We make science kits for a big toy chain, and every autumn their buyer reopens the price. For next year they want a walking animal that runs on sunlight: a wild boar that a child of eight or older builds from loose pieces and then watches walk. It should snap its jaw, and the tusks and tail should move too. The child pushes it together by hand, with no screws, glue or batteries. Plan on 50,000 kits a year. I need everything in the box under 4.50 euros, with as little as possible that only one supplier can make, or we have nothing to give in the next price round.

The solar power we can afford is 1 V and 75 mW in full sun, and that has to do everything. On a smooth table in full sun it should cover a metre in 15 seconds or less. The sun is often low, so the child must be able to aim the panel, and it has to stay where it is put. The finished boar may weigh 45 g at most. With the panel in its lowest position it has to fit a display window 110 mm long, 60 mm wide and 65 mm high, while it moves.

Children will poke it. A finger pushing with 4 N on the tail, an ear, a tusk or the lower jaw mustn't break anything, nor should a hand pressing down on the head with 20 N. It has to pass EN 71-1, so no sharp points or bare wire ends outside. The inside should be worth looking at, since half the fun is seeing how it works.

The designer's answer:

**Living on 75 milliwatts**

Power decides the layout. The panel gives 75 mA at 1 V, and a motor must start on that without help. An iron-cored motor is cheaper, but it cogs and spends much of the current on its own friction. I take a 6 x 12 mm coreless motor, rated 1.2 V and 10,000 rpm, which leaves about 63 mA for useful torque. Its constant is 1.2 V / 1,047 rad/s = 1.15 mN m per ampere, so it gives 0.07 mN m at standstill. A second motor for jaw and tail would halve the current for walking and add the dearest kind of part. At 4.50 euros a kit, one motor does everything.

Legs on cranks and links would look more like an animal, but they bring a dozen or more rubbing pivots. Plain wheels don't walk. I choose wheel-legs: three spokes on a hub, each with a hoof. With bare pegs 13 mm long the axle would sink to 13 x cos 60° = 6.5 mm between steps. A hoof with a long curved toe rolls the leg forward, and the axle sinks only to about 10.7 mm.

The boar then climbs from a lever of √(13² - 10.7²) = 7.4 mm. At the 45 g limit, with front and rear rising together, that takes 0.44 N x 7.4 mm = 3.3 mN m. If the rear legs are set about 35° from the front ones, the two climbs don't coincide, and I estimate 2.5 mN m, still to be tested.

**Seventy-four to one inside a head**

The reduction is 36/7 x 42/10 x 41/12 = 73.8. A worm would do it in fewer pieces, but at perhaps 35 % efficiency it leaves 0.07 x 73.8 x 0.35 = 1.8 mN m, and the boar stalls. Five meshes at just under 90 % each leave 58 %, or 3.0 mN m. By these estimates that passes the timed legs at 45 g and fails legs in step, so the timing has to survive assembly.

The motor stands upright in the head, shaft down, and its 7-tooth pinion rolls on a crown gear. A compound gear 10.6 mm ahead takes the drive and returns it to a wheel on the crown gear's own axis. This folded train of module 0.4 fits a head 20 mm wide. From there the gears are of module 0.8, large enough for a child to handle and to see through the left shell's windows. A pinion of 8 drives an idler of 15, and that drives a pinion of 8 on the front axle, so cam and legs turn together.

A belt to the rear axle could slip and lose the timing. A spoked gear of 29 teeth meshes with both axle pinions instead, and also drives the tail's crown wheel. Two arrows inside the right shell show where to point a spoke of each leg before this gear goes in. The gear hangs 12.7 - 2.1 = 10.6 mm below the axles. If both pairs of legs sank together it would all but touch the table, which is a second reason for the timing.

**Jaw, tusks and tail**

A spring to close the jaw would cost torque and a piece. Two snail lobes on the cam press down an arm of the jaw and so shut the mouth; past each lobe the jaw drops by its own weight. Jaw, link and tusks weigh some 2 g. With a lever of about 12 mm, an arm of 9 mm and a cam rise near 1.4 mm per radian, they ask for roughly 0.04 mN m, which hardly shows against 3.0.

A link 13 mm between centres joins the jaw to a 4.5 mm crank on the tusk bar. Posts in the head stop the bar just past each end of the jaw's swing, at least 1.2 mm of link travel before dead centre, so a finger can't flip the crank over.

The tail turns on its own stem, held between the shells, and a pinion of 8 takes it from 22 face teeth.

**Aiming the panel**

With the sun 30° above the horizon, a flat panel gets half its light. The tray therefore hinges at the back of the head and swings 87° up from the back. Its 1.9 mm pins turn in eyes that are 0.1 mm tight on three narrow lands. I expect some 15 mN m of friction against 0.55 of weight. The two leads pass through an opening in the tray and hang in a slack loop, so the swing never pulls on the motor.

**What 50,000 a year asks of the pieces**

Everything except panel, motor, foam pad, shafts and axles is injection moulded. Shells, head, jaw, ears, tail, tray and hubs are ABS, which is stiff and holds its size. The gears in the head, the cam, idler, spoked gear, tusk bar and hooves are acetal, which slides and wears well. The shells' walls are 1.2 mm and lean by 0.7° to leave the mould. The price aim rules out bought bearings: acetal gears run on 2 mm steel wire or on a moulded pin, and the turning shafts run in plain holes in head and shells. The shafts are 21 or 25 mm long and the axles 40 mm of drawn hexagon, all simple enough for several suppliers.

Pegs are 0.08 to 0.1 mm tight on three narrow crush ribs. A plain round fit would need closer moulding or more force than a child has. The hexagon carries torque by its corners and is held endwise by ribs in the hub. The axle pinions slide along it, so a hard push on a leg can't pinch a shell. The larger gears leave 0.3 mm at their mates' roots for a badly clipped gate.

**Building it**

The right head half lies open and takes the crown gear, idler shaft, motor, tray, compound gear and output gear. The left half closes it; idler and cam go on outside. The cam shaft reaches almost to the right side of the head, so the table backs it during that push. Link, tusk bar and jaw snap together and enter from the front and below. The right shell, with its ear and legs, takes the head. Then come the long shafts, tail crown, spoked gear and tail, the left shell, the left legs, the left ear and the cheeks. There is no routine service. A jam means pulling the left legs and shell off again, and crush ribs hold less each time.

**Check against the brief**

- Power, 1 V and 75 mW: the panel keeps to it. That it drives everything isn't shown: 3.0 mN m against an estimated 2.5 leaves out the drag of spoked gear and tail, which must be measured before release.
- A metre in 15 s: to be tested. I hope for 95 turns of the legs a minute, or 570° a second; at a cautious 500° and at least 69 mm a turn it takes about 10.4 s.
- Panel aimed and staying put: the swing is there; the friction is to be tested after many turns.
- Size, 110 x 60 x 65 mm: met. It is about 90 mm long with the tail up and about 97 with it turned down and the jaw half open, 51 wide over the ears and about 57 high, plus at most 3 as the steps rock the snout up.
- 45 g: my budget is 34 g, and the pieces may add up to 37. Met on paper, to be weighed.
- 4 N on the jaw: the arm meets the cam with 12 N, and 4.3 mm from there, where it is 3.8 deep and 1.4 thick, that gives 15 MPa. On an ear: 4 x 11.9 mm on a 3 mm peg gives 18 MPa. Both are low for ABS; the grip of the ear's peg and of the jaw's snapped-in pivots is to be tested.
- 4 N on a tusk: at the stops, 4 x 9.5 / 4.2 = 9 N on a post. In mid-swing the push goes through link and jaw to the cam. To be tested.
- 4 N on the tail: bending gives about 22 MPa. If the train is locked, 50 N mm twists the 2.2 mm end at about 24 MPa, close to what ABS stands. This is the weakest spot. A driving flat would raise that stress and keep the tail from slipping, so that end and its hole in the tail pinion are both round. The tail is meant to slip in the crush ribs before it twists off; the torque at which it slips is to be tested, new and worn, and so is the ribs' hold against a pull, since nothing else keeps the tail in the boar. If it slips only above 50 N mm, the end must be made thicker.
- 20 N on the head: if the front legs take it all and the hand presses on one edge of the head, 15 N acts 7.9 mm outside one bearing and bends the axle at about 140 MPa, below the 235 MPa at which this steel yields. A push ahead of the front axle tips the boar forward instead. That case, head pegs and spokes are to be tested.
- Hand assembly: push forces to be tested with children. No screws or batteries: met. No glue: open, since the panel sits on a self-adhesive foam pad. Either the client allows that, which I have yet to ask, or the tray needs clips.
- Inside worth looking at: the large gears and the cam show through the left shell's windows.
- EN 71-1: tusk tips are rounded. Wire ends are covered only with the tray down; raised, it bares the solder points through its opening. That is a miss until a cover closes it round the leads, and none is in the model yet. Cut off flat, the tail would end in an edge 1.7 mm across, so its tip is rounded like those of the tusks; to be tested.
- 4.50 euros: not costed. The 27 moulds are the largest risk. Panel and motor are the parts most likely to tie us to one supplier, so each needs prices from two makers before we commit.

Two more weaknesses stay open. The steps of the cam lock the train if the legs are forced backward, and there is no clutch; one must be added, or the steps sloped so that the arm rides back over them. And acetal hooves grip poorly, while the brief asks for a smooth table; if slip costs too much speed, they need a softer sole.

design.py (build123d, millimetres) builds the pieces and their assembly, and ends with product, the parts list, where each made piece names the folder of its shop programs. Its other words: bodies: what moves as one, the first standing still; joins: how the copies of a body hold; joints: a tree, each at 0 in the pose drawn; stops: copies that meet at the end of a range; loops: pins that close a linkage; couples: gears, screws, belts and cables; followers: pushed along until they touch; rolls: how it runs on the floor; cables: drawn only; order: each copy with the way it comes from, and how far; show: about six seconds of the product at work; along: threaded on before the wire is fixed; wobbles: wheels off centre; yearly: how many are made in a year; spec: the ratings, loads, sizes and flows of such a product; drives: what moves each axis. Part 1 of 2:

FILE: design.py
"""Solar walking boar: a push-together kit in which one motor turns four wheel-legs, snaps the jaw, rocks the tusks and twirls the tail."""

from math import acos, asin, atan2, copysign, cos, degrees, dist, hypot, pi, radians, sin, tan

from build123d import *


# Places are (x forward, height over the axles). Levels are distances from the seam between the two halves.
AXLE_X = 15.3
FRONT_AXLE, REAR_AXLE = (AXLE_X, 0), (-AXLE_X, 0)
LOWER_PIN, UPPER_PIN = (0, 2.1), (-10, 13.9)
CAM_HEIGHT, HEAD_CENTRES = 18.2, 10.6
CAM_AXIS = (AXLE_X, CAM_HEIGHT)
JAW_AXIS = (AXLE_X + HEAD_CENTRES, CAM_HEIGHT)
IDLER_AXIS = (19.2, CAM_HEIGHT / 2)  # far enough forward for a clipped gate to pass between idler and spoked gear
TUSK_AXIS = (39.7, 28.4)
TRAY_AXIS = (9.1, 39.9)
TAIL_RISE, TRAY_SLOPE, TRAY_SWING = 14, 17, 87

# Moulding and fits
WALL, RIB, DRAFT = 1.2, 1.0, 0.7
SLOPE = tan(radians(DRAFT))
TIGHT, FIRM = 0.08, 0.1  # interference on crush ribs; those that shut body and head or hold the legs on are firm
KNURL_TIGHT, MOTOR_TIGHT, HINGE_TIGHT = 0.05, 0.04, 0.1  # the same on the cam shaft's knurls, the motor's shaft and the tray's pins
MOTOR_GRIP, HINGE_GRIP, CAM_GRIP = 2, 1.2, 2  # lengths of the ribs that are pushed home or turned by a finger
CRUSH_RIBS, CRUSH_RIB_D, HINGE_LAND, RELIEF = 3, 0.4, 0.4, 0.06  # the relief is the room between the ribs, into which they flow
PLAY, FINE_PLAY, SNUG = 0.2, 0.1, 0.05  # moulding on moulding, gear on steel wire, and a pin that stands still in its seat
FLOAT, LEAD_IN, GRIP = 0.15, 0.3, 3
SHAFT_D, HEX_AF, AXLE_HOLE = 2, 2, 2.5
AXLE_LENGTH, LONG_SHAFT, SHORT_SHAFT, CAM_SHAFT = 40, 25, 21, 21
SHORT_SHAFT_END, CAM_SHAFT_END, SHAFT_CHAMFER = -9, -9.8, 0.2
BOSS_D, PEG_D, PEG_LENGTH, POST_D, SOCKET_D = 4.2, 2, 2.8, 2.8, 4

# Side shells. A corner is (x, height), or (x, height, radius).
SIDE = 13.5
SKIN = SIDE - WALL
SHELL_EDGE, SLOT_EDGE = 0.5, 0.3
SHELL_BACK = [(8.6, -0.7, 4), (11, -7.5, 1), (22.3, -7.5, 1.2), (25.3, 2), (35.8, 10.6), (38.3, 17.4), (36.8, 23.3), (33.5, 26.4), (23.3, 27.1), (23.1, 32.8),
              (25.2, 37.8), (21.9, 42.2), (12.7, 43.2, 20), (-22, 32.1, 1.5), (-27.3, 24.8), (-29.2, 17.4), (-28.8, 9.8), (-21.8, -1.4), (-20, -7.5, 1.2)]
LEFT_HAUNCH, RIGHT_HAUNCH = [(-11, -7.5, 1), (-7.8, -2)], [(-13.7, -7.5, 1), (-12.8, -2.6, 0.6)]
SLOTS = [[(-19.5, 26.3), (-19, 23.3), (-15.6, 22.8), (-11.7, 25.2), (-8.7, 25.2), (-5.8, 27), (-3.7, 26.2), (0.3, 28.9), (4.9, 28.1),
          (7.3, 30.3), (7.1, 33.3), (3.7, 34.2), (-0.9, 32.3), (-3.2, 32.8), (-7.2, 29.9), (-9.8, 30.3), (-12.1, 28.2), (-17, 28.1)],
         [(-18.5, 17.1), (-15.3, 13.8), (-10.4, 16.7), (-7.7, 15.8), (-4.3, 17.3), (-1.3, 16.6), (0.5, 18.1), (3.7, 17.6), (6, 19.3), (8.9, 18.8),
          (10.5, 22.6), (8.8, 24.6), (5.4, 24.9), (3.4, 22.9), (-1.3, 24), (-4.6, 21.6), (-9.4, 22.1), (-12.4, 20.2), (-16.1, 20)],
         [(-15.2, 6.2), (-10.2, 4.6), (-7.8, 6.6), (-3.3, 5.1), (0.1, 7), (5.3, 5.3), (8.2, 7.9), (12, 7.8), (14.5, 10.6),
          (11.6, 13.9), (6.4, 11.7), (3.8, 12.9), (0.3, 11.4), (-2.4, 12.4), (-4.6, 11.1), (-7.5, 11.9), (-9.9, 10.4), (-13.2, 11)]]
WINDOW = [(-14.2, 7.5), (-11.9, 5), (-6.9, 6.7), (-3.4, 5.2), (0.2, 7.2), (5.1, 5.2), (13.3, 8.8, 0.3), (8.5, 11.5), (5.9, 16), (6.1, 21.1), (8.7, 25), (6.2, 28.8),
          (7.9, 32.8), (3.8, 34.3), (-0.8, 32.3), (-3.1, 32.8), (-7.2, 29.9), (-9.8, 30.3), (-11.9, 28.3), (-17.7, 28), (-20.5, 24.5), (-20, 18.7), (-15, 16),
          (-8.1, 16.5), (-7, 12.2), (-11.6, 10.4)]
CAM_WINDOW_D = 14.2
PORTHOLE, PORTHOLE_D, PORTHOLE_LEVEL = (-19.4, 11), 5.9, 9.4
PORTHOLE_RECESS = [(-24.1, 6.1, 4.6), (-17.3, 6.4, 2.8), (-13.2, 11.7, 0.3), (-13.9, 14.1, 0.3), (-24.1, 17, 4.6)]
RIGHT_LIP, LEFT_LIP, HEAD_RIM = 10.2, 10.8, 10.1
HEAD_GAP = [(5, 46), (7.6, 37), (20, 14), (29.5, 2), (44, 10), (44, 46)]
LEFT_BELLY_GAP = [(-13.2, -10), (-13.2, -4), (-11, 2), (10, 2), (12.4, -4), (12.4, -10)]
RIGHT_BELLY_GAP = [(-12, -10), (-12, 2)] + LEFT_BELLY_GAP[3:]
TRAY_GAP = [(-40, 0), (-12, 0), (-12, -3), (-2, -3), (-2, 0.8), (1, 4.2), (-40, 4.2)]  # about the tray's hinge
ARM_GAP = [(16.5, 11.5), (20, 10.4), (24, 11), (26, 22), (16.5, 22)]
WINDOW_WEB = [(10.6, 24.6), (7.5, 24.6), (5.5, 18), (8, 11.5), (13.2, 9.1), (13.8, 10.8)]  # joins the returned edges of the left shell's two windows
TIE_WIDTH = 2.4  # of the webs that tie a boss to a wall close by
HAUNCH_WEB = [(-14.4, -7.3), (-11.1, -7.3), (-8.5, -3), (-13.4, -3)]
STUD_D, STUD_HEIGHT, STUD_SLOT, STUD_SLOT_ANGLE = 4.2, 1, 0.8, 28
SHELL_PEGS = [(-24.4, 25), (-22.5, 4.2), (22.4, -0.3)]
HEAD_PEG, HEAD_PEG_D, HEAD_PEG_DEPTH, SNOUT_PEG, SNOUT_PEG_D = (20.2, 31), 4.4, 2.6, (31.6, 23.6), 2.4
CAM_PEG_DEPTH = 1.5  # shallow, to leave the cam shaft a bearing as long as it is thick
TIMING_ARROW, ARROW_HEIGHT = [(3.8, -1), (6, 0), (3.8, 1)], 0.6  # about an axle, along a spoke
TAIL_RIB_AT, TAIL_RIB_WIDTH, TAIL_WEB_LENGTH, TAIL_ROOT = 10.9, 5.6, 7.4, 19.8

# Head
HEAD_SIDE, HEAD_CROWN, HEAD_EDGE = 10, 2, 0.4
HEAD_LIP, PLATE_LEVEL, TUSK_BEARING = 6.2, 7, 7.2
HEAD_TOP = [(37.3, 21.7, 3), (41.2, 26.8, 1), (48.8, 29.9, 0.8), (46.4, 42, 0.8), (29.5, 40.4, 1), (20.5, 43.3), (12.5, 42.9), (7.1, 41.5, 2)]
RIGHT_HEAD = HEAD_TOP + [(6.1, 15.6, 7), (11, 8.7, 5), (16.7, 8.9, 0.8), (18.2, 6.3, 1.8), (29.6, 14.3, 3), (31.9, 19.6, 3)]
LEFT_HEAD = HEAD_TOP + [(6.8, 27.6, 3), (14.8, 27.4, 1), (22.3, 21.5, 2), (32.5, 20.3, 3)]
LEFT_PLATE = [(12.9, 28.4, 0.5), (13.7, 23.5, 3), (12.4, 17.6, 3), (17.6, 5.8, 2), (29.6, 14.3, 3), (32.3, 21, 0.5), (22.6, 22.4, 2), (15.2, 28.2, 0.5)]
HEAD_OPENING = [(2, 2), (44.4, 2), (44.4, 32), (11.6, 32), (11.6, 38.4), (2, 38.4)]
TUSK_OPENING = [(36.6, 18), (44, 18), (44, 31), (36.6, 31)]
KNUCKLE_NOTCH = [(4, 37.5), (11.7, 37.5), (11.7, 40.4), (9.9, 43.7), (4, 43.7)]
# The bridge of the nose: x, height at the seam, and how far its rounded edge reaches across and down
BRIDGE = [(26.8, 43, 0.5, 0.5), (28.3, 40.7, 0.8, 0.9), (30.3, 38.8, 1.6, 1.6), (33, 37.6, 2.6, 2.3), (36.5, 37.3, 3.4, 3.1), (40, 37.8, 3.9, 3.8), (43.5, 39.1, 4.2, 4.5), (47, 41.1, 4.4, 5.4), (50.5, 43.6, 4.4, 6.2)]
# The snout's lower edge: x, height, and how far its rounding reaches across and up
NOSE_CHINE = [(43.4, 27.5, 0.6, 0.8), (50, 30.1, 4.6, 6)]
NOSE_CENTRE, NOSE_TILT, NOSE_WALL = (47.8, 35.1), 11, 1.7
NOSTRIL_LEVEL, NOSTRIL_LENGTH, NOSTRIL_WIDTH, NOSTRIL_DEPTH = 4, 8.4, 3.8, 0.6
EYE, EYE_D = (28.4, 33.9), 2
HEAD_POSTS = [(22, 37.3), (9.8, 30.2), (44.8, 35.3)]
ENTRY_ANGLE, CLIP_SLIT = -30, 1  # tusks, link and jaw enter the head together from this way
PIVOT_D, PIVOT_COLLAR_D, PIVOT_BOSS_D, PIVOT_LEVEL, PIVOT_CHAMFER = 2.8, 4.2, 4.8, 9, 0.15
PIVOT_SNAP, RAMP_TOP, RAMP_FOOT, RAMP_WIDTH = 0.6, 2, 4.6, 3.2  # the ramp spreads each side plate of the jaw by PIVOT_SNAP

# Motor, a 6 x 12 coreless can, and its cradle
MOTOR_D, MOTOR_LENGTH, MOTOR_SHAFT_D, MOTOR_SHAFT_LENGTH = 6, 12, 0.8, 4.6
MOTOR_Y, MOTOR_HEIGHT, TERMINAL_PITCH, LEAD_D = -2.8, 27.6, 2.4, 0.5
CRADLE_LENGTH, CRADLE_TOP, SADDLES = 9.6, -1, (2, 8)

# Gears: module, teeth, profile shift, tip and root radius
PRESSURE_ANGLE, BACKLASH = 20, 0.04
MOTOR_PINION = (0.4, 7, 0.4, 1.88, 1.06)
CROWN_TEETH, CROWN_RADII = 36, (6.9, 7.75)
CROWN_PINION, COMPOUND_WHEEL = (0.4, 10, 0.4, 2.54, 1.66), (0.4, 42, 0.1, 8.86, 7.9)
COMPOUND_PINION, OUTPUT_WHEEL = (0.4, 12, 0.4, 2.94, 1.95), (0.4, 41, -0.35, 8.5, 7.5)
PINION, IDLER, SPOKED = (0.8, 8, 0.5, 4.3, 2.4), (0.8, 15, 0.55, 7.2, 5.3), (0.8, 29, 0.4, 12.7, 10.8)  # 0.3 at each root passes a clipped gate
TAIL_CROWN_TEETH, TAIL_CROWN_RADII = 22, (8.5, 10.1)
HUB_D, WEB = 4.6, 1.1
IDLER_HUB_D = 3.6  # the idler's outer hub and its boss in the shell are slim, to pass the jaw's arm

# Where the gears lie along their shafts, from the right to the left
CROWN_ROOT = MOTOR_Y - MOTOR_PINION[3] - 0.1
CROWN_BACK, CROWN_PINION_END, CROWN_END = CROWN_ROOT - WEB - 0.2, -0.4, 0.2
COMPOUND_START, COMPOUND_FACE, COMPOUND_PINION_END, COMPOUND_END = -3.3, (-3, -1.9), 3.8, 4.2  # the jaw's link swings past the wheel's left face
OUTPUT_FACE = (1.7, 3.3)
GEAR_FACE, IDLER_FACE, GEAR_HUB_END = (7.9, 10.1), (7.4, 9.1), 10.4
AXLE_FLANGE, AXLE_FLANGE_D = (5.5, 6.6), 9.4
SPOKED_HUB_START, SPOKED_RIM, SPOKED_WEB, GEAR_SPOKE_WIDTH = 2, 9.4, 8.8, 2.6
SPOKE_CURVE = [(-0.9, 1.2), (0.4, 3.5), (3.2, 3.9), (8.2, 5.6)]
TAIL_CROWN_ROOT = -PINION[3] - 0.2
TAIL_CROWN_BACK, TAIL_CROWN_START, TAIL_CROWN_RIM = TAIL_CROWN_ROOT - 1.4, -7.5, 7.9
TAIL_PINION_FACE = (7.3, TAIL_RIB_AT - PLAY)
MOTOR_PINION_LENGTH, MOTOR_PINION_FLANGE, MOTOR_PINION_GAP = 4.8, 0.8, 0.4

# Cam, jaw, link and tusks. The jaw is drawn about its pivot, opened by JAW_SWING.
# The lobes run 0.8 beside the idler's teeth, and the jaw's arm 0.5 beside those of the cam's pinion: more than they can float and rock.
CAM_RADIUS, CAM_PLATE, CAM_CAP = 6.6, (9.9, 12), 12.6
JAW_SWING, JAW_SIDE, JAW_PLATE, JAW_HUB = 26, 9.8, (10.4, 11.8), 2.8
ARM_LENGTH, ARM_TIP, ARM_ROOT = 9.2, 1.6, 5.6
ARM_SHUT = degrees(asin(CAM_RADIUS / HEAD_CENTRES))
ARM_HEADING, JAW_PLATE_STEP = 180 + ARM_SHUT - JAW_SWING, PIVOT_COLLAR_D / 2 + 0.1
# x, half width, floor, and how far the rounded chine reaches across and up
JAW_ROWS = [(2, JAW_SIDE, -12.3, 1.4, 1.6), (6, JAW_SIDE, -11.6, 1.7, 2), (11, JAW_SIDE, -9.9, 2.2, 2.6), (16, JAW_SIDE, -7.2, 2.7, 2.9), (19.5, 9.7, -5.2, 2.9, 2.7),
            (22, 9.3, -3.9, 2.6, 2), (23.5, 8.5, -3.3, 2, 1.4), (24.5, 7.2, -2.9, 1.2, 0.9)]
JAW_LIP = [(2.7, -6.8), (5.4, -3.8), (11.6, -2.8), (16.6, -1.1), (21, -0.6), (26, -2.1)]
JAW_CHEEK = [(1.6, 2.2), (9.2, -3.1), (6.6, -7.4), (2.7, -8.6), (-2, -1.9)]
JAW_PIN, LINK_PIN_D, LINK_LENGTH, LINK_WIDTH, HOOK_WALL, LUG_D = (10, -5.2), 2.4, 13, 2.2, 1, 3.8
ROD_D, SNAP = 2.4, 0.4  # each hook's mouth is SNAP narrower than its round pin
LEVER_LENGTH, LEVER_LEVELS, TUSK_STOP_AT, TUSK_STOP_D = 5.4, (5.2, 6.8), 4.2, 2.6
JAW_OPEN, JAW_CLENCHED, JAW_STOP_D = 28, -3.4, 2.4
CRANK_RADIUS, CRANK_ANGLE, TUSK_LEVEL = 4.5, 101, 10.3
# A horn is given by pairs of points across it, from root to tip
TUSK_HORN = [((-3.3, 0), (3.3, 0)), ((-2.5, 2.7), (3.4, 1.7)), ((0.6, 6), (4.3, 3.1)), ((4.5, 7.3), (5.9, 4.2)), ((7.6, 6.7), (7.5, 4.9))]

# Tail
TAIL_HORN = [((0, 2.8), (0, -2.8)), ((3.8, 3.2), (5.1, -2)), ((7.5, 5.3), (9.8, 1.5)), ((10.4, 8.7), (12.9, 6.7)), ((12.5, 12.9), (14.1, 12.3))]
TAIL_STEM_D, TAIL_END_D, TAIL_END_LENGTH = 3, 2.2, 4

# Ears: height, lower and upper edge, and depth behind the rim
EAR_PEG, EAR_PEG_D, EAR_RIM, EAR_LEAN, EAR_WALL = (15, 37.1), 3, 4.7, 18, 1.1
EAR_ROWS = [(0, -6.2, 4.8, 8.4), (2.5, -5, 5.6, 7.5), (5, -3.6, 6.2, 6.1), (7.5, -1.9, 6.6, 4.4), (10, 0.4, 6.8, 2.5), (11.3, 2.3, 6.5, 1.3), (11.9, 3.9, 5.8, 0.6)]
CHEEK_D, CHEEK_EDGE, CHEEK_HEIGHT, CHEEK_PEG_RISE, KEY_WIDTH, KEY_LENGTH, KEY_DEPTH = 14.8, 0.8, 2.4, 5, 1.8, 2.8, 2.2

# Wheel-legs, drawn with a spoke pointing down
LEG_RADIUS, SPOKES = 13.2, 3
HUB_START, SPOKE_LEVELS, HUB_END, HOOF_LEVELS = SIDE + 0.25, (18.9, 22.5), 23.2, (18.7, 23.5)
LEG_BOSS_D, SLEEVE_D, SPOKE_WIDTH, SPOKE_SHOULDER, SHANK, BARB, BARB_REACH = 5.7, 4, 2.9, 6.35, 1.8, (9.7, 11.2), 3
HUB_EYE_D, HOOF_EDGE = 2.3, 0.4
# The hoof's hook outline, and the pocket that grips shank and barb. Between two hooves an axle sinks to 10.7 over the floor;
# the spoked gear then clears it by 1.2 with the legs timed, and by 0.35 with both in step.
HOOF = [(-1.9, -6.4, 0.5), (-2, -13, 0.7), (4.9, -13, 9.5), (10.1, -8.2, 2.2), (6.4, -4.4, 2.2), (3.8, -7, 0.8), (3.8, -8.7, 0.7), (2.1, -8.7, 0.7), (2, -6.4, 0.5)]
HOOF_POCKET = [(-(SHANK - TIGHT) / 2, -5.5, 0.2), (-(SHANK - TIGHT) / 2, -11.9, 0.3), (4.4, -11.9, 8.5), (8.6, -8.2, 1.2), (6.4, -5.8, 1.2), (4.8, -7.4, 1),
               (4.8, -9.65, 1.5), ((SHANK - TIGHT) / 2, -9.65, 0.8), ((SHANK - TIGHT) / 2, -5.5, 0.2)]
FRONT_STRIDE, REAR_STRIDE = 14, -22

# Tray and panel, about the tray's hinge
TRAY_WIDTH, TRAY_LENGTH, TRAY_TOP, TRAY_FLOOR, TRAY_FRONT, TRAY_STEP = 24.2, 34.2, 1.5, 2, 2.5, 9.2
KNUCKLE_D, KNUCKLE_WIDTH, TRAY_PIN_D, TRAY_PIN_LENGTH, TRAY_OPENING, TRAY_OPENING_AT = 4.4, 7.2, 1.9, 3, 9.8, 9.7
PAD_LENGTH, PAD_WIDTH, PAD_THICKNESS, PAD_CORNER, PAD_RECESS, PAD_AT = 13, 21, 0.8, 0.5, 0.3, 25.5
PANEL_LENGTH, PANEL_WIDTH, PANEL_BOARD, PANEL_AT = 29.5, 24, 0.8, 18.4
DOME_ROWS = [(0, 0), (0.7, 0.6), (1.8, 1), (3.4, 1.2)]  # inset and rise of the resin
CELL_LENGTH, CELL_WIDTH, CELL_GAP, CELL_THICKNESS = 24, 8.8, 0.4, 0.2
FINGERS, FINGER_PITCH, FINGER_WIDTH, BUS_WIDTH = 12, 1.4, 0.15, 1.2
SOLDER_AT, SOLDER_PITCH, SOLDER_HEIGHT = 7, 5, 0.5


def polar(radius, angle, origin=(0, 0)):
    return origin[0] + radius * cos(radians(angle)), origin[1] + radius * sin(radians(angle))


def heading(a, b):
    return degrees(atan2(b[1] - a[1], b[0] - a[0]))


def turn(point, angle, origin=(0, 0)):
    return polar(hypot(*point), heading((0, 0), point) + angle, origin)


def contour(corners, grow=0.0, level=0.0, smooth=True):
    """A sketch through these corners, grown all round. A corner without a radius is blended as far as its sides allow, or stays sharp."""
    points = [Vector(*c[:2]) for c in corners]
    if sum(a.cross(b).Z for a, b in zip(points, points[1:] + points[:1])) < 0:
        return contour(corners[::-1], grow, level, smooth)
    bends = []
    for corner, before, point, after in zip(corners, points[-1:] + points, points, points[1:] + points[:1]):
        come, go = (point - before).normalized(), (after - point).normalized()
        half = atan2(come.cross(go).Z, come.dot(go)) / 2
        out = (come + go).normalized().cross(Vector(0, 0, 1))
        radius = corner[2] if len(corner) > 2 else 0.47 * min((point - before).length, (after - point).length) / abs(tan(half))
        radius = max(radius + grow * copysign(1, half), 0.1) if smooth else 0
        apex, reach = point + out * (grow / cos(half)), radius * abs(tan(half))
        bends.append((apex - come * reach, apex - out * copysign(radius / cos(half) - radius, half), apex + go * reach))
    with BuildSketch(Plane.XY.offset(level)) as sketch:
        with BuildLine():
            for bend, following in zip(bends, bends[1:] + bends[:1]):
                if smooth:
                    ThreePointArc(*bend)
                Line(bend[2], following[0])
        make_face()
    return sketch.sketch


def drafted(corners, wide, narrow, grow=0.0, mode=Mode.ADD, smooth=True, draft=DRAFT):
    """An outline drawn out between two levels, which leans in from the first by the draft."""
    lean = abs(narrow - wide) * tan(radians(draft))
    return loft([contour(corners, grow, wide, smooth), contour(corners, grow - lean, narrow, smooth)], ruled=True, mode=mode)


def rectangle(centre, length, width, angle=0):
    return [turn((a * length / 2, b * width / 2), angle, centre) for a, b in ((-1, -1), (1, -1), (1, 1), (-1, 1))]


def turned(steps, at=(0, 0), mode=Mode.ADD):
    """A round feature from its (diameter, level) steps."""
    with BuildSketch(Plane(origin=(*at, 0), x_dir=(1, 0, 0), z_dir=(0, -1, 0))) as section:
        Polygon((0, steps[0][1]), *[(d / 2, level) for d, level in steps], (0, steps[-1][1]), align=None)
    return revolve(section.sketch, Axis((*at, 0), (0, 0, 1)), mode=mode)


def boss(at, d, root, end, mode=Mode.ADD):
    """A drafted post, d across at its end."""
    return turned([(d + 2 * SLOPE * abs(end - root), root), (d, end)], at, mode)


def peg(at, d, root, end):
    """A straight pin with a lead-in."""
    turned([(d, root), (d, end - copysign(LEAD_IN, end - root)), (d - 2 * LEAD_IN, end)], at)


def seat(at, d, mouth, floor):
    """A hole with a lead-in, straight where it grips and drafted beyond."""
    way, depth = copysign(1, floor - mouth), abs(floor - mouth)
    steps = [(d + LEAD_IN, mouth), (d, mouth + way * LEAD_IN), (d, mouth + way * min(depth, GRIP))]
    turned(steps + [(d - 2 * SLOPE * (depth - GRIP), floor)] * (depth > GRIP), at, Mode.SUBTRACT)


def fluted(d, level, at=(0, 0), tight=TIGHT):
    """The section of a hole that grips a pin of diameter d on three narrow flats, so that these crush and the hub is hardly stretched."""
    with BuildSketch(Plane.XY.offset(level)) as sketch:
        with Locations(at):
            RegularPolygon((d + RELIEF) / 2, 12, major_radius=False)
            RegularPolygon((d - tight) / 2, CRUSH_RIBS, major_radius=False, mode=Mode.INTERSECT)
    return sketch.sketch


def socket(at, d, mouth, floor, tight=TIGHT):
    """A seat that grips a peg of diameter d on crush ribs."""
    seat(at, d - tight - RELIEF, mouth, floor)
    extrude(fluted(d, mouth, at, tight=tight), copysign(min(abs(floor - mouth), GRIP), floor - mouth), dir=(0, 0, 1), mode=Mode.SUBTRACT)
    turned([(d + PLAY, mouth), (d - PLAY, mouth + copysign(LEAD_IN, floor - mouth))], at, Mode.SUBTRACT)


def light_grip(d, tight, length, mouth, end, at=(0, 0)):
    """A hole that guides a pin of diameter d, and grips it on crush ribs over this length only, at its far end."""
    with BuildSketch(Plane.XY.offset(mouth)) as guide:
        with Locations(at):
            RegularPolygon((d + RELIEF) / 2, 12, major_radius=False)
    extrude(guide.sketch, end - length - mouth, mode=Mode.SUBTRACT)
    extrude(fluted(d, end - length, at, tight=tight), length, dir=(0, 0, 1), mode=Mode.SUBTRACT)
    turned([(d + LEAD_IN, mouth), (d, mouth + LEAD_IN)], at, Mode.SUBTRACT)


def friction_eye(at, d, mouth, floor):
    """A blind eye that guides a pin of diameter d. At its far end it is tight on the pin, and fluted so that only three lands rub."""
    seat(at, d + RELIEF, mouth, floor - HINGE_GRIP)
    with BuildSketch(Plane(origin=(*at, floor))) as eye:
        Circle((d + RELIEF) / 2)
        with PolarLocations(d / 2, CRUSH_RIBS):
            Rectangle(d / 2, HINGE_LAND, mode=Mode.SUBTRACT)
        Circle((d - HINGE_TIGHT) / 2)
    extrude(eye.sketch, -HINGE_GRIP, mode=Mode.SUBTRACT)


def snap_eye(d, reach):
    """The section of a running eye for a round pin, which snaps in from +X through a flared mouth."""
    eye, mouth = (d + PLAY) / 2, (d - SNAP) / 2
    lip = [(0, mouth), (eye, mouth), (eye + HOOK_WALL, eye), (eye + HOOK_WALL + reach, eye)]
    with BuildSketch() as sketch:
        Circle(eye)
        Polygon(*[(u, -v) for u, v in lip], *lip[::-1], align=None)
    return sketch.sketch


def bore(d, start, end, at=(0, 0)):
    """A through hole with a lead-in at each end."""
    turned([(d + LEAD_IN, start), (d, start + LEAD_IN), (d, end - LEAD_IN), (d + LEAD_IN, end)], at, Mode.SUBTRACT)


def hexagon(across_flats, level):
    with BuildSketch(Plane.XY.offset(level)) as sketch:
        RegularPolygon(across_flats / 2, 6, major_radius=False)
    return sketch.sketch


def hex_lead_in(mouth, way):
    turned([(AXLE_HOLE, mouth), (HEX_AF - PLAY, mouth + way * 2 * LEAD_IN)], mode=Mode.SUBTRACT)


def hex_socket(depth):
    """Takes the 2 mm hexagon axle down to a floor: its corners carry the torque, and crush ribs at the far end hold it endwise."""
    extrude(hexagon(HEX_AF + RELIEF, 0), depth, mode=Mode.SUBTRACT)
    with BuildSketch(Plane.XY.offset(depth - GRIP)) as ribs:
        with PolarLocations((HEX_AF - FIRM + CRUSH_RIB_D) / 2, CRUSH_RIBS, 30):
            Circle(CRUSH_RIB_D / 2)
    extrude(ribs.sketch, GRIP)
    hex_lead_in(0, 1)


def horn(pairs, plane=Plane.XY, round_tip=False):
    """A tapering, curved horn of round sections."""
    stations, sections = [], []
    for a, b in pairs:
        a, b = plane.from_local_coords(a), plane.from_local_coords(b)
        stations.append(Plane(origin=(a + b) / 2, x_dir=plane.z_dir, z_dir=plane.z_dir.cross(b - a)))
        with BuildSketch(stations[-1]) as ring:
            Circle((b - a).length / 2)
        sections.append(ring.sketch)
    with BuildLine(mode=Mode.PRIVATE) as spine:
        Spline(*[s.origin for s in stations], tangents=(stations[0].z_dir, stations[-1].z_dir))
    sweep(sections, spine.line, multisection=True)
    if round_tip:
        with Locations(stations[-1]):
            Sphere((b - a).length / 2, arc_size1=0, align=(Align.CENTER, Align.CENTER, Align.MIN))


def handed(side):
    """Turns the piece that is being built, outer face up, into the left one."""
    if side == "left":
        mirror(about=Plane.XY, mode=Mode.REPLACE)


# ---------------------------------------------------------------- gears

def tooth_angle(gear, radius):
    """Half the angle that an involute tooth fills at this radius."""
    module, teeth, shift, *_ = gear
    pitch, alpha = module * teeth / 2, radians(PRESSURE_ANGLE)
    beta = acos(min(pitch * cos(alpha) / radius, 1))
    return (module * (pi / 2 + 2 * shift * tan(alpha)) - BACKLASH) / (2 * pitch) + tan(alpha) - alpha - tan(beta) + beta


def toothed(gear, level, grow=0.0):
    """The outline of a spur gear, with a tooth on +X."""
    module, teeth, _, tip, root = gear
    foot = max(module * teeth / 2 * cos(radians(PRESSURE_ANGLE)), root)
    flank = [(r + grow * (r == tip or r == root), degrees(tooth_angle(gear, r) + grow / r)) for r in (root, foot, (foot + tip) / 2, tip)]
    with BuildSketch(Plane.XY.offset(level)) as sketch:
        with BuildLine():
            for k in range(teeth):
                rise, fall, following = ([polar(r, 360 * n / teeth + way * a) for r, a in flank] for n, way in ((k, -1), (k, 1), (k + 1, -1)))
                for points in (rise, fall):
                    ThreePointArc(*points[1:])
                    if foot > root:
                        Line(*points[:2])
                Line(rise[3], fall[3])
                Line(fall[0], following[0])
        make_face()
    return sketch.sketch


def spur(gear, start, end):
    extrude(toothed(gear, start), end - start, dir=(0, 0, 1))


def collar(pinion, start, end):
    """A thrust collar on a pinion's end, just within its roots."""
    boss((0, 0), 2 * pinion[4] - SNUG, start, end)


def face_teeth(pinion, teeth, radii, root):
    """Crown teeth on the level root, shaped at each radius to roll on this pinion."""
    module, count, shift, tip, _ = pinion
    axis, sections = root + tip + module / 4, []
    for radius in radii:
        rolling = radius * count / teeth
        lean = tan(acos(module * count / 2 * cos(radians(PRESSURE_ANGLE)) / rolling))
        half = pi * radius / teeth - rolling * tooth_angle(pinion, rolling) - module / 8
        flank = [(half + (depth - rolling) * lean, axis - depth) for depth in (axis - root, module * (count / 2 + shift - 0.85))]
        with BuildSketch(Plane.YZ.offset(radius)) as section:
            Polygon(*flank, *[(-y, z) for y, z in flank[::-1]], align=None)
        sections.append(section.sketch)
    tooth = loft(sections, ruled=True, mode=Mode.PRIVATE)
    with PolarLocations(0, teeth):
        add(tooth)


def make_motor_pinion():
    with BuildPart() as part:
        spur(MOTOR_PINION, MOTOR_PINION_FLANGE, MOTOR_PINION_LENGTH)
        boss((0, 0), 2 * MOTOR_PINION[3] + 0.1, MOTOR_PINION_FLANGE, 0)
        light_grip(MOTOR_SHAFT_D, MOTOR_TIGHT, MOTOR_GRIP, 0, MOTOR_PINION_LENGTH)
    return part.part


def make_crown_gear():
    with BuildPart() as part:
        boss((0, 0), 2 * CROWN_RADII[1] + 0.1, CROWN_ROOT, CROWN_ROOT - WEB)
        boss((0, 0), HUB_D, CROWN_ROOT - WEB, CROWN_BACK)
        face_teeth(MOTOR_PINION, CROWN_TEETH, CROWN_RADII, CROWN_ROOT)
        spur(CROWN_PINION, CROWN_ROOT, CROWN_PINION_END)
        collar(CROWN_PINION, CROWN_PINION_END, CROWN_END)
        bore(SHAFT_D + FINE_PLAY, CROWN_BACK, CROWN_END)
    return part.part


def make_compound_gear():
    with BuildPart() as part:
        spur(COMPOUND_WHEEL, *COMPOUND_FACE)
        spur(COMPOUND_PINION, COMPOUND_FACE[1], COMPOUND_PINION_END)
        boss((0, 0), HUB_D, COMPOUND_FACE[0], COMPOUND_START)
        collar(COMPOUND_PINION, COMPOUND_PINION_END, COMPOUND_END)
        bore(SHAFT_D + PLAY, COMPOUND_START, COMPOUND_END)
    return part.part


def make_output_gear():
    with BuildPart() as part:
        spur(OUTPUT_WHEEL, *OUTPUT_FACE)
        boss((0, 0), BOSS_D, OUTPUT_FACE[0], CROWN_END + FLOAT)
        boss((0, 0), BOSS_D, OUTPUT_FACE[1], COMPOUND_END)
        bore(SHAFT_D - KNURL_TIGHT, CROWN_END + FLOAT, COMPOUND_END)
    return part.part


def make_cam():
    """A pinion under two snail lobes, each of which shuts the jaw and lets it drop."""
    with BuildPart() as part:
        spur(PINION, PLATE_LEVEL + FLOAT, CAM_PLATE[0])
        with BuildSketch(Plane.XY.offset(CAM_PLATE[0])):
            with BuildLine():
                ThreePointArc((-HUB_D / 2 + PLAY, 0), ((CAM_RADIUS - HUB_D / 2 + PLAY) / 2, (CAM_RADIUS + HUB_D / 2 - PLAY) / 2), (CAM_RADIUS, 0))
                Line((CAM_RADIUS, 0), (-HUB_D / 2 + PLAY, 0))
            face = make_face(mode=Mode.PRIVATE)
            with PolarLocations(0, 2, LOBE_OFFSET):
                add(face)
        extrude(amount=CAM_PLATE[1] - CAM_PLATE[0])
        turned([(HUB_D, CAM_PLATE[0]), (HUB_D, CAM_CAP - LEAD_IN), (HUB_D - 2 * LEAD_IN, CAM_CAP)])
        light_grip(SHAFT_D, KNURL_TIGHT, CAM_GRIP, PLATE_LEVEL + FLOAT, CAM_SHAFT_END + CAM_SHAFT)
    return part.part


def make_idler():
    with BuildPart() as part:
        spur(IDLER, *IDLER_FACE)
        boss((0, 0), HUB_D, IDLER_FACE[0], PLATE_LEVEL + FLOAT)
        boss((0, 0), IDLER_HUB_D, IDLER_FACE[1], GEAR_HUB_END)
        bore(SHAFT_D + FINE_PLAY, PLATE_LEVEL + FLOAT, GEAR_HUB_END)
    return part.part


def make_axle_pinion():
    """Keyed by the hexagon but free along it, it floats between the shells' bosses and so cannot pinch one."""
    lean = SLOPE * (GEAR_HUB_END - AXLE_FLANGE[1])
    with BuildPart() as part:
        boss((0, 0), BOSS_D, AXLE_FLANGE[0], 0)
        boss((0, 0), AXLE_FLANGE_D, *AXLE_FLANGE[::-1])
        loft([toothed(PINION, AXLE_FLANGE[1], lean / 2), toothed(PINION, GEAR_HUB_END, -lean / 2)], ruled=True)
        loft([hexagon(HEX_AF + FINE_PLAY + 2 * SLOPE * abs(level - AXLE_FLANGE[1]), level) for level in (0, AXLE_FLANGE[1], GEAR_HUB_END)], ruled=True, mode=Mode.SUBTRACT)
        hex_lead_in(0, 1)
        hex_lead_in(GEAR_HUB_END, -1)
    return part.part


def make_spoked_gear():
    middle = sum(GEAR_FACE) / 2
    with BuildPart() as part:
        spur(SPOKED, *GEAR_FACE)
        turned([(2 * SPOKED_RIM, GEAR_FACE[0]), (2 * SPOKED_RIM, middle - WEB / 2), (2 * SPOKED_WEB, middle - WEB / 2),
                (2 * SPOKED_WEB, middle + WEB / 2), (2 * SPOKED_RIM, middle + WEB / 2), (2 * SPOKED_RIM, GEAR_FACE[1])], mode=Mode.SUBTRACT)
        for width, thickness in ((GEAR_SPOKE_WIDTH, WEB), (RIB, GEAR_FACE[1] - GEAR_FACE[0])):
            with BuildSketch(Plane.XY.offset(middle)):
                with BuildLine(mode=Mode.PRIVATE) as curve:
                    sweep_out = ThreePointArc(*SPOKE_CURVE[:3])
                    TangentArc(*SPOKE_CURVE[2:], tangent=sweep_out % 1)
                with PolarLocations(0, SPOKES):
                    SlotArc(curve.wire(), width)
                Circle(SPOKED_RIM + 0.5, mode=Mode.INTERSECT)
            extrude(amount=thickness / 2, both=True)
        turned([(BOSS_D, SPOKED_HUB_START), (HUB_D, GEAR_FACE[0]), (HUB_D, GEAR_HUB_END)])
        bore(SHAFT_D + FINE_PLAY, SPOKED_HUB_START, GEAR_HUB_END)
    return part.part


def make_tail_crown():
    """A three-spoke crown wheel on a long pinion that reaches across to the spoked gear."""
    rim, face = TAIL_CROWN_RADII[1] + 0.1, GEAR_FACE[1] + FINE_PLAY
    with BuildPart() as part:
        with BuildSketch(Plane.XY.offset(TAIL_CROWN_BACK)):
            Circle(rim)
            Circle(TAIL_CROWN_RIM, mode=Mode.SUBTRACT)
            Circle(PINION[3] + 0.4)
            with PolarLocations(TAIL_CROWN_RIM / 2 + 0.5, SPOKES):
                Rectangle(TAIL_CROWN_RIM, GEAR_SPOKE_WIDTH)
        extrude(amount=TAIL_CROWN_ROOT - TAIL_CROWN_BACK)
        with BuildSketch(Plane.XY.offset(TAIL_CROWN_BACK)):
            with PolarLocations(rim / 2, SPOKES):
                Rectangle(rim - 1, RIB)
        extrude(amount=-0.6)
        face_teeth(PINION, TAIL_CROWN_TEETH, TAIL_CROWN_RADII, TAIL_CROWN_ROOT)
        loft([toothed(PINION, TAIL_CROWN_ROOT, 0.12), toothed(PINION, face, -0.02)], ruled=True)
        boss((0, 0), HUB_D, TAIL_CROWN_BACK, TAIL_CROWN_START)
        boss((0, 0), BOSS_D, face, GEAR_HUB_END)
        bore(SHAFT_D + PLAY, TAIL_CROWN_START, GEAR_HUB_END)  # a long bore, with room for a slight bow
    return part.part


def make_tail_pinion():
    length = TAIL_PINION_FACE[1] - TAIL_PINION_FACE[0]
    with BuildPart() as part:
        spur(PINION, 0, length)
        boss((0, 0), BOSS_D, 0, length - TAIL_END_LENGTH)
        extrude(fluted(TAIL_END_D, 0), length, both=True, mode=Mode.SUBTRACT)  # without a driving flat, so that a forced tail can slip
        turned([(TAIL_END_D + LEAD_IN, length), (TAIL_END_D - PLAY, length - LEAD_IN)], mode=Mode.SUBTRACT)
    return part.part


# ---------------------------------------------------------------- shafts

def round_shaft(length):
    with BuildPart() as part:
        Cylinder(SHAFT_D / 2, length, align=(Align.CENTER, Align.CENTER, Align.MIN))
        chamfer(part.edges().filter_by(GeomType.CIRCLE), SHAFT_CHAMFER)
    return part.part


def make_long_shaft():
    return round_shaft(LONG_SHAFT)


def make_short_shaft():
    return round_shaft(SHORT_SHAFT)


def make_cam_shaft():
    # Knurled under the output gear and the cam, and drawn plain
    return round_shaft(CAM_SHAFT)


def make_axle():
    """Drawn hexagon bar, 2 mm across flats, with the edges of its ends broken."""
    with BuildPart() as part:
        extrude(hexagon(HEX_AF, 0), AXLE_LENGTH)
        tip, full = HEX_AF - SHAFT_CHAMFER, HEX_AF + 2 * SHAFT_CHAMFER
        turned([(tip, 0), (full, LEAD_IN), (full, AXLE_LENGTH - LEAD_IN), (tip, AXLE_LENGTH)], mode=Mode.INTERSECT)
    return part.part


# ---------------------------------------------------------------- side shells

def shell_outline(side):
    return SHELL_BACK + (LEFT_HAUNCH if side == "left" else RIGHT_HAUNCH)


def on_tray(x, z):
    return turn((x, z), TRAY_SLOPE, TRAY_AXIS)


def along_tail(distance):
    return polar(distance, 180 - TAIL_RISE, UPPER_PIN)


def jaw_stop():
    """The place of the post on which the back of the jaw's side plate lands when the mouth is wide open."""
    low, high = (turn(corner, JAW_SWING - JAW_OPEN, JAW_AXIS) for corner in JAW_CHEEK[3:])
    return polar(JAW_STOP_D / 2 + 0.04, heading(low, high) + 90, polar(WALL, heading(low, high), low))


def head_sockets(side):
    """Place and floor of each socket that takes a hollow peg of the shell."""
    return [(HEAD_PEG, HEAD_SIDE - HEAD_PEG_DEPTH)] + [(CAM_AXIS, HEAD_SIDE - CAM_PEG_DEPTH)] * (side == "right")


def keyhole(at, level, grow=0.0):
    """The cheek's peg: round, with a key toward the snout."""
    with BuildSketch(Plane.XY.offset(level)) as sketch:
        with Locations(at):
            Circle(EAR_PEG_D / 2 + grow)
            with Locations((KEY_LENGTH / 2, 0)):
                Rectangle(KEY_LENGTH + 2 * grow, KEY_WIDTH + 2 * grow)
    return sketch.sketch


def shell(side):
    left = side == "left"
    lip, cheek_peg = LEFT_LIP if left else RIGHT_LIP, (JAW_AXIS[0], JAW_AXIS[1] + CHEEK_PEG_RISE)
    openings = [WINDOW] if left else SLOTS
    with BuildPart() as part:
        drafted(shell_outline(side), 0, SIDE, grow=SIDE * SLOPE)
        fillet(part.faces().sort_by(Axis.Z)[-1].edges(), SHELL_EDGE)
        drafted(shell_outline(side), 0, SKIN, grow=SIDE * SLOPE - WALL, mode=Mode.SUBTRACT)
        # The rim is cut down for the tray, the head and the spoked gear
        drafted([on_tray(x, z) for x, z in TRAY_GAP], 0, SKIN, grow=SKIN * SLOPE, mode=Mode.SUBTRACT, smooth=False)
        drafted(HEAD_GAP, 0, HEAD_RIM, mode=Mode.SUBTRACT, smooth=False)
        drafted(LEFT_BELLY_GAP if left else RIGHT_BELLY_GAP, 0, lip, mode=Mode.SUBTRACT, smooth=False)
        if not left:
            drafted(HAUNCH_WEB, 0, WALL, smooth=False)
            drafted(rectangle(polar(HUB_D / 2, -45, REAR_AXLE), 2 * RIB, 2 * WALL, -45), SKIN, PLAY, smooth=False)
            # Timing arrows: a spoke of each leg is turned to its arrow before the spoked gear goes in
            for axle, stride in ((FRONT_AXLE, FRONT_STRIDE), (REAR_AXLE, REAR_LEG + 360 / SPOKES)):
                drafted([turn(corner, -90 - stride, axle) for corner in TIMING_ARROW], SKIN, SKIN - ARROW_HEIGHT, smooth=False)
        # Bosses that stand close to the rim or to a window's edge are tied to it
        by_window = (IDLER_AXIS, IDLER_HUB_D, 160, lip) if left else (UPPER_PIN, BOSS_D, -100, lip)
        for at, d, angle, level in ((LOWER_PIN, BOSS_D, -85, lip), (SNOUT_PEG, SNOUT_PEG_D + 0.6, 75, HEAD_RIM), by_window):
            extrude(contour(rectangle(polar(d / 2, angle, at), WALL, TIE_WIDTH, angle), level=level, smooth=False), SKIN - level)
        # Windows with returned edges
        for opening in openings:
            extrude(contour(opening, RIB, lip), SKIN - lip)
        if left:
            turned([(CAM_WINDOW_D + 2 * RIB + PLAY, level) for level in (lip, SKIN)], CAM_AXIS)
            extrude(contour(WINDOW_WEB, level=lip, smooth=False), SKIN - lip)
            drafted(ARM_GAP, lip, SKIN, mode=Mode.SUBTRACT, smooth=False)
            extrude(contour(PORTHOLE_RECESS, RIB, lip), SKIN - lip)
            boss(PORTHOLE, PORTHOLE_D + 2 * RIB, lip, PORTHOLE_LEVEL)
            drafted(PORTHOLE_RECESS, SIDE, SKIN - PLAY, mode=Mode.SUBTRACT)
            boss(PORTHOLE, PORTHOLE_D, SKIN, PORTHOLE_LEVEL, Mode.SUBTRACT)
            boss(CAM_AXIS, CAM_WINDOW_D, SIDE, lip, Mode.SUBTRACT)
        for opening in openings:
            drafted(opening, SIDE, lip, mode=Mode.SUBTRACT)
        if not left:
            fillet([e for w in part.faces().sort_by(Axis.Z)[-1].inner_wires() for e in w.edges()], SLOT_EDGE)
        # Axle bearings, and the blind seats that shut in the long shafts, under slotted studs that only look like screws
        for axle in (FRONT_AXLE, REAR_AXLE):
            end = GEAR_HUB_END + PLAY if left else PLAY
            boss(axle, HUB_D, SKIN, end)
            turned([(AXLE_HOLE + LEAD_IN, end), (AXLE_HOLE, SIDE - GRIP + LEAD_IN), (AXLE_HOLE, SIDE - LEAD_IN), (AXLE_HOLE + LEAD_IN, SIDE)], axle, Mode.SUBTRACT)
        for pin, start in ((LOWER_PIN, SPOKED_HUB_START), (UPPER_PIN, TAIL_CROWN_START)):
            end, floor = GEAR_HUB_END + PLAY if left else PLAY - start, LONG_SHAFT / 2
            boss(pin, BOSS_D, SKIN, end)
            turned([(STUD_D, SIDE), (STUD_D, SIDE + STUD_HEIGHT / 2), (STUD_D - 0.5, SIDE + STUD_HEIGHT - 0.15), (STUD_D - 1.6, SIDE + STUD_HEIGHT)], pin)
            slot = rectangle(pin, STUD_D + 1, STUD_SLOT, -STUD_SLOT_ANGLE if left else STUD_SLOT_ANGLE)
            drafted(slot, SIDE + STUD_HEIGHT, SIDE + 0.4, mode=Mode.SUBTRACT, smooth=False)
            if left:
                seat(pin, SHAFT_D + SNUG, end, floor + PLAY)
            else:
                turned([(SHAFT_D + LEAD_IN + FINE_PLAY, end), (SHAFT_D + SNUG, floor - GRIP), (SHAFT_D + SNUG, floor)], pin, Mode.SUBTRACT)
        # The tail's bearings, half in each shell
        drafted(rectangle(along_tail(TAIL_RIB_AT + WALL / 2 + 0.1), WALL + 0.2, TAIL_RIB_WIDTH, -TAIL_RISE), SKIN, 0, smooth=False)
        web = polar(TAIL_RIB_WIDTH / 2 - 0.4, 90 - TAIL_RISE, along_tail(TAIL_RIB_AT + (WALL + TAIL_WEB_LENGTH) / 2))
        drafted(rectangle(web, TAIL_WEB_LENGTH, WALL, -TAIL_RISE), SKIN, 0, smooth=False)
        with BuildSketch(Plane(origin=(*along_tail(TAIL_RIB_AT - 1), 0), z_dir=(*polar(1, 180 - TAIL_RISE), 0))):
            Circle((TAIL_STEM_D + PLAY) / 2)
        extrude(amount=TAIL_ROOT - TAIL_RIB_AT + 2, mode=Mode.SUBTRACT)
        # Pegs to the other shell and to the head
        for at in SHELL_PEGS:
            boss(at, POST_D if left else SOCKET_D, SKIN, 0)
            if left:
                peg(at, PEG_D, 0, -PEG_LENGTH)
            else:
                socket(at, PEG_D, 0, SKIN, FIRM)
        for at, floor in head_sockets(side):
            boss(at, HEAD_PEG_D + 0.8, SKIN, HEAD_SIDE)
            peg(at, HEAD_PEG_D, HEAD_SIDE, floor + PLAY)
            boss(at, HEAD_PEG_D - 1.8, floor + PLAY, SKIN, Mode.SUBTRACT)
        boss(SNOUT_PEG, SNOUT_PEG_D + 0.6, SKIN, HEAD_SIDE)
        peg(SNOUT_PEG, SNOUT_PEG_D, HEAD_SIDE, HEAD_SIDE - 2)
        boss(jaw_stop(), JAW_STOP_D, SKIN, JAW_PLATE[0])
        if left:
            boss(IDLER_AXIS, IDLER_HUB_D, SKIN, GEAR_HUB_END + FLOAT)
            seat(IDLER_AXIS, SHAFT_D + FINE_PLAY, GEAR_HUB_END + FLOAT, SKIN)
        # Seats of ear and cheek
        boss(EAR_PEG, EAR_PEG_D + 2 * WALL, SKIN, SIDE - GRIP)
        socket(EAR_PEG, EAR_PEG_D, SIDE, SIDE - GRIP)
        extrude(keyhole(cheek_peg, SKIN, RIB + FINE_PLAY), -0.4)
        socket(cheek_peg, EAR_PEG_D, SIDE, SIDE - GRIP)
        keyway = rectangle(polar((KEY_LENGTH + FINE_PLAY) / 2, 0, cheek_peg), KEY_LENGTH + FINE_PLAY, KEY_WIDTH + FINE_PLAY)
        extrude(contour(keyway, level=SIDE, smooth=False), -GRIP, mode=Mode.SUBTRACT)
        handed(side)
    return part.part


def make_right_shell():
    return shell("right")


def make_left_shell():
    return shell("left")


# ---------------------------------------------------------------- head

def head_outline(side):
    return LEFT_HEAD if side == "left" else RIGHT_HEAD


def bridge(inset):
    """What the concave bridge of the nose takes from the head, this far under the skin."""
    sections = []
    for k, (x, top, across, down) in enumerate(BRIDGE):
        before, after = BRIDGE[max(k - 1, 0)], BRIDGE[min(k + 1, len(BRIDGE) - 1)]
        top -= inset * hypot(1, (after[1] - before[1]) / (after[0] - before[0]))
        edge, fall = HEAD_SIDE - inset + 0.06, tan(radians(HEAD_CROWN))
        start, corner, end = (top - fall * (edge - across), edge - across), (top - fall * edge, edge - across / 8), (top - fall * edge - down, edge)
        with BuildSketch(Plane.YZ.offset(x)) as section:
            with BuildLine():
                Bezier(start, corner, end)
                Polyline(end, (end[0], HEAD_SIDE + 2), (50, HEAD_SIDE + 2), (50, -1), (top + fall, -1), start)
            make_face()
        sections.append(section.sketch)
    return loft(sections, mode=Mode.PRIVATE)


def nose_chine(inset):
    """What the rounded lower edge of the snout takes from the head, this far under the skin."""
    sections = []
    for x, floor, across, up in NOSE_CHINE:
        floor, edge = floor + inset, HEAD_SIDE - inset + 0.06
        start, corner, end = (floor, edge - across), (floor + up / 8, edge - across / 8), (floor + up, edge)
        with BuildSketch(Plane.YZ.offset(x)) as section:
            with BuildLine():
                Bezier(start, corner, end)
                Polyline(end, (end[0], edge + 2), (floor - 2, edge + 2), (floor - 2, start[1]), start)
            make_face()
        sections.append(section.sketch)
    return loft(sections, ruled=True, mode=Mode.PRIVATE)


def head_body(side, inset=0.0):
    """The head half as one solid; with an inset, the room in it."""
    with BuildPart() as part:
        drafted(head_outline(side), 0, HEAD_SIDE - inset, grow=0.2 - inset, draft=HEAD_CROWN)
        if inset:
            nose = Plane(origin=(*NOSE_CENTRE, NOSTRIL_LEVEL), z_dir=(*polar(1, NOSE_TILT), tan(radians(HEAD_CROWN))))
            split(bisect_by=nose.offset(-inset * NOSE_WALL / WALL), keep=Keep.BOTTOM)
        else:
            fillet(part.faces().sort_by(Axis.Z)[-1].edges(), HEAD_EDGE)
        add(bridge(inset), mode=Mode.SUBTRACT)
        add(nose_chine(inset), mode=Mode.SUBTRACT)
    return part.part


def nostril(length=2):
    """The nostril's recess, drawn out forward."""
    face = Plane(origin=(*NOSE_CENTRE, NOSTRIL_LEVEL), x_dir=(0, 0, -1), z_dir=(*polar(1, NOSE_TILT), 0))
    with BuildSketch(face.offset(-NOSTRIL_DEPTH)) as sketch:
        SlotOverall(NOSTRIL_LENGTH, NOSTRIL_WIDTH, rotation=90)
    return extrude(sketch.sketch, length, dir=(1, 0, 0), mode=Mode.PRIVATE)


def saddle(height, root, end, axis):
    """A rib with a half-round seat for the motor."""
    drafted(rectangle((AXLE_X, MOTOR_HEIGHT + height), MOTOR_D + 0.4, RIB + 0.2), root, end, smooth=False)
    with BuildSketch(Plane.XZ.offset(-MOTOR_HEIGHT - height - RIB)) as sketch:
        with Locations((AXLE_X, axis)):
            Circle((MOTOR_D - TIGHT) / 2)
    extrude(sketch.sketch, 2 * RIB, mode=Mode.SUBTRACT)

def tusk_bearing():
    """A round seat whose lower side is rigid and carries the bar; a slit, hidden by the tusk's root, makes a spring finger of its upper side."""
    ring, inner = (ROD_D + PLAY) / 2 + HOOK_WALL, HEAD_SIDE - WALL
    turned([(2 * ring, inner), (2 * ring, TUSK_BEARING)], TUSK_AXIS)
    with BuildSketch(Plane(origin=(*TUSK_AXIS, TUSK_BEARING), x_dir=(*polar(1, ENTRY_ANGLE), 0), z_dir=(0, 0, 1))) as opening:
        Circle(ring + CLIP_SLIT)
        Circle(ring, mode=Mode.SUBTRACT)
        split(bisect_by=Plane.ZX)
        add(snap_eye(ROD_D, GRIP))
    extrude(opening.sketch, HEAD_SIDE - TUSK_BEARING, dir=(0, 0, 1), mode=Mode.SUBTRACT)
    for jaw, way in ((JAW_CLENCHED, -1), (JAW_OPEN, 1)):
        at = turn((TUSK_STOP_AT, way * (ROD_D + TUSK_STOP_D + FINE_PLAY) / 2), crank_heading(jaw) - CRANK_ANGLE + 90, TUSK_AXIS)
        boss(at, TUSK_STOP_D, inner, LEVER_LEVELS[0] - LEAD_IN)


def pivot_ramp():
    """The groove that leads a pivot of the jaw to its seat, and spreads the side plate on the way."""
    top, foot = PIVOT_LEVEL + PIVOT_SNAP, PIVOT_LEVEL - FLOAT - FINE_PLAY
    with BuildSketch(Plane(origin=(*JAW_AXIS, 0), x_dir=(*polar(1, ENTRY_ANGLE), 0), z_dir=(*polar(1, ENTRY_ANGLE - 90), 0))) as section:
        Polygon((0, top), (RAMP_TOP, top), (RAMP_FOOT, foot), (RAMP_FOOT + 1, foot), (RAMP_FOOT + 1, SKIN), (0, SKIN), align=None)
    extrude(section.sketch, RAMP_WIDTH / 2, both=True, mode=Mode.SUBTRACT)


def head_half(side):
    left, inner = side == "left", HEAD_SIDE - WALL
    room = head_body(side, WALL)
    with BuildPart() as part:
        add(head_body(side))
        add(room, mode=Mode.SUBTRACT)
        # Open below and behind
        drafted(HEAD_OPENING, 0, PLATE_LEVEL - WALL if left else HEAD_LIP, mode=Mode.SUBTRACT, smooth=False)
        drafted(TUSK_OPENING, 0, TUSK_BEARING, mode=Mode.SUBTRACT, smooth=False)
        if left:
            extrude(contour(LEFT_PLATE, 0, PLATE_LEVEL - WALL), WALL)
        # Face
        add(nostril(), mode=Mode.SUBTRACT)
        boss(EYE, EYE_D + 1.8, inner, inner - 2)
        boss(EYE, EYE_D, HEAD_SIDE, inner - 1, Mode.SUBTRACT)
        # Hinge of the tray: the lands rub with some 15 N mm once they have settled, and the panel's weight asks for 0.55
        notch = KNUCKLE_WIDTH / 2 + PLAY
        boss(TRAY_AXIS, KNUCKLE_D, inner, notch)
        drafted(KNUCKLE_NOTCH, 0, notch, mode=Mode.SUBTRACT, smooth=False)
        friction_eye(TRAY_AXIS, TRAY_PIN_D, notch, notch + TRAY_PIN_LENGTH)
        tusk_bearing()
        # Pegs between the halves, and sockets for the shell
        for at in HEAD_POSTS:
            boss(at, SOCKET_D if left else POST_D, inner, 0)
            if left:
                socket(at, PEG_D, 0, inner - 0.5, FIRM)
            else:
                peg(at, PEG_D, 0, -PEG_LENGTH)
        for at, floor in head_sockets(side):
            boss(at, HEAD_PEG_D + 2 * RIB, inner, floor - RIB)
        boss(SNOUT_PEG, SNOUT_PEG_D + 2 * RIB, inner, HEAD_SIDE - HEAD_PEG_DEPTH - RIB + PLAY)
        gear_side, ramp = COMPOUND_END + FLOAT, polar((RAMP_TOP + RAMP_FOOT - PLAY) / 2, ENTRY_ANGLE, JAW_AXIS)
        if left:
            for at in (CAM_AXIS, JAW_AXIS, IDLER_AXIS):
                boss(at, SOCKET_D, PLATE_LEVEL - WALL, gear_side)
            boss(JAW_AXIS, PIVOT_BOSS_D, PLATE_LEVEL, HEAD_SIDE)
            drafted(rectangle(polar((RAMP_FOOT - PLAY) / 2, ENTRY_ANGLE, JAW_AXIS), RAMP_FOOT - PLAY, PIVOT_D, ENTRY_ANGLE), PLATE_LEVEL, HEAD_SIDE, smooth=False)
            bore(SHAFT_D + FINE_PLAY, gear_side, PLATE_LEVEL, CAM_AXIS)
            bore(SHAFT_D + SNUG, gear_side, PLATE_LEVEL, IDLER_AXIS)
            socket(JAW_AXIS, SHAFT_D, gear_side, PLATE_LEVEL - 0.4)
            seat(JAW_AXIS, PIVOT_D + PLAY, HEAD_SIDE, PLATE_LEVEL + 0.6)
            saddle(SADDLES[1] - 2, inner, CRADLE_TOP + PLAY, MOTOR_Y)
        else:
            crown_side, compound_side = FLOAT - CROWN_BACK, FLOAT - COMPOUND_START
            # The cam shaft runs right through its bearing and ends just under the head's side, so that the bench backs it while the cam is pushed on
            boss(CAM_AXIS, BOSS_D, inner, crown_side)
            seat(CAM_AXIS, SHAFT_D + FINE_PLAY, crown_side, inner)
            boss(IDLER_AXIS, BOSS_D, inner, HEAD_LIP - FINE_PLAY)
            seat(IDLER_AXIS, SHAFT_D + FINE_PLAY, HEAD_LIP - FINE_PLAY, -SHORT_SHAFT_END)
            # The compound gear's pin, which ends in the left half
            boss(JAW_AXIS, PIVOT_BOSS_D, inner, compound_side)
            peg(JAW_AXIS, SHAFT_D, compound_side, 0.8 - PLATE_LEVEL)
            drafted(rectangle(ramp, RAMP_FOOT - RAMP_TOP - PLAY, RAMP_WIDTH + RIB, ENTRY_ANGLE), inner, inner - RIB, smooth=False)
            seat(JAW_AXIS, PIVOT_D + PLAY, HEAD_SIDE, compound_side + WALL)
            # Motor cradle
            for way in (-1, 1):
                drafted(rectangle((AXLE_X + way * (MOTOR_D + RIB + 0.2) / 2, MOTOR_HEIGHT + CRADLE_LENGTH / 2 - RIB), RIB + 0.2, CRADLE_LENGTH), inner, -CRADLE_TOP, smooth=False)
            for height in SADDLES:
                saddle(height, inner, -MOTOR_Y + 1, -MOTOR_Y)
            for height in (-RIB / 2, MOTOR_LENGTH + RIB / 2 + 0.1):
                drafted(rectangle((AXLE_X, MOTOR_HEIGHT + height), MOTOR_D + 0.4, RIB), inner, -MOTOR_Y + MOTOR_PINION[3] + 0.3, smooth=False)
        pivot_ramp()
        for at, floor in head_sockets(side):
            socket(at, HEAD_PEG_D, HEAD_SIDE, floor)
        socket(SNOUT_PEG, SNOUT_PEG_D, HEAD_SIDE, HEAD_SIDE - HEAD_PEG_DEPTH)
        handed(side)
    return part.part


def make_right_head_half():
    return head_half("right")


def make_left_head_half():
    return head_half("left")


# ---------------------------------------------------------------- jaw, link and tusks

def link_foot(jaw=0):
    """The place of the jaw's pin when the mouth is opened by this angle."""
    return turn(JAW_PIN, JAW_SWING - jaw, JAW_AXIS)


def crank_heading(jaw=0):
    """The way that the tusks' crank then points. It stays 1.2 of the link's travel short of dead centre."""
    span = dist(TUSK_AXIS, link_foot(jaw))
    return heading(TUSK_AXIS, link_foot(jaw)) - degrees(acos((CRANK_RADIUS ** 2 + span ** 2 - LINK_LENGTH ** 2) / (2 * CRANK_RADIUS * span)))


def jaw_body(inset=0.0):
    """The lower jaw as one solid, up past its lip; with an inset, the hollow of the mouth."""
    sections = []
    for x, half, floor, across, up in JAW_ROWS:
        x, half, floor, across, up = x - inset, half - inset, floor + 0.9 * inset, across - inset / 3, up - inset / 3
        side = [(half, 3), (half - SLOPE * (3 - floor - up), floor + up), (half - SLOPE * (3 - floor), floor + 0.3), (half - across, floor + 0.3 * (1 - across / half))]
        other = [(-y, z) for y, z in side]
        with BuildSketch(Plane.YZ.offset(x)) as section:
            with BuildLine():
                Bezier(*side[1:])
                Bezier(*other[1:])
                Polyline(side[1], side[0], other[0], other[1])
                Polyline(side[3], (0, floor), other[3])
            make_face()
        sections.append(section.sketch)
    return loft(sections, mode=Mode.PRIVATE)


def over_lip():
    """All that lies above and behind the jaw's lip."""
    with BuildSketch(Plane.XZ) as sketch:
        with BuildLine():
            Spline(*JAW_LIP[1:])
            Polyline(JAW_LIP[-1], (JAW_LIP[-1][0], 6), (-2, 6), (-2, -14), (JAW_LIP[0][0] - 0.2, -14), *JAW_LIP[:2])
        make_face()
    return extrude(sketch.sketch, 2 * SIDE, both=True, mode=Mode.PRIVATE)


def across_pin(at, d, half_length):
    """A pin across the body."""
    with BuildSketch(Plane.XZ) as sketch:
        with Locations(at):
            Circle(d / 2)
    extrude(sketch.sketch, half_length, both=True)
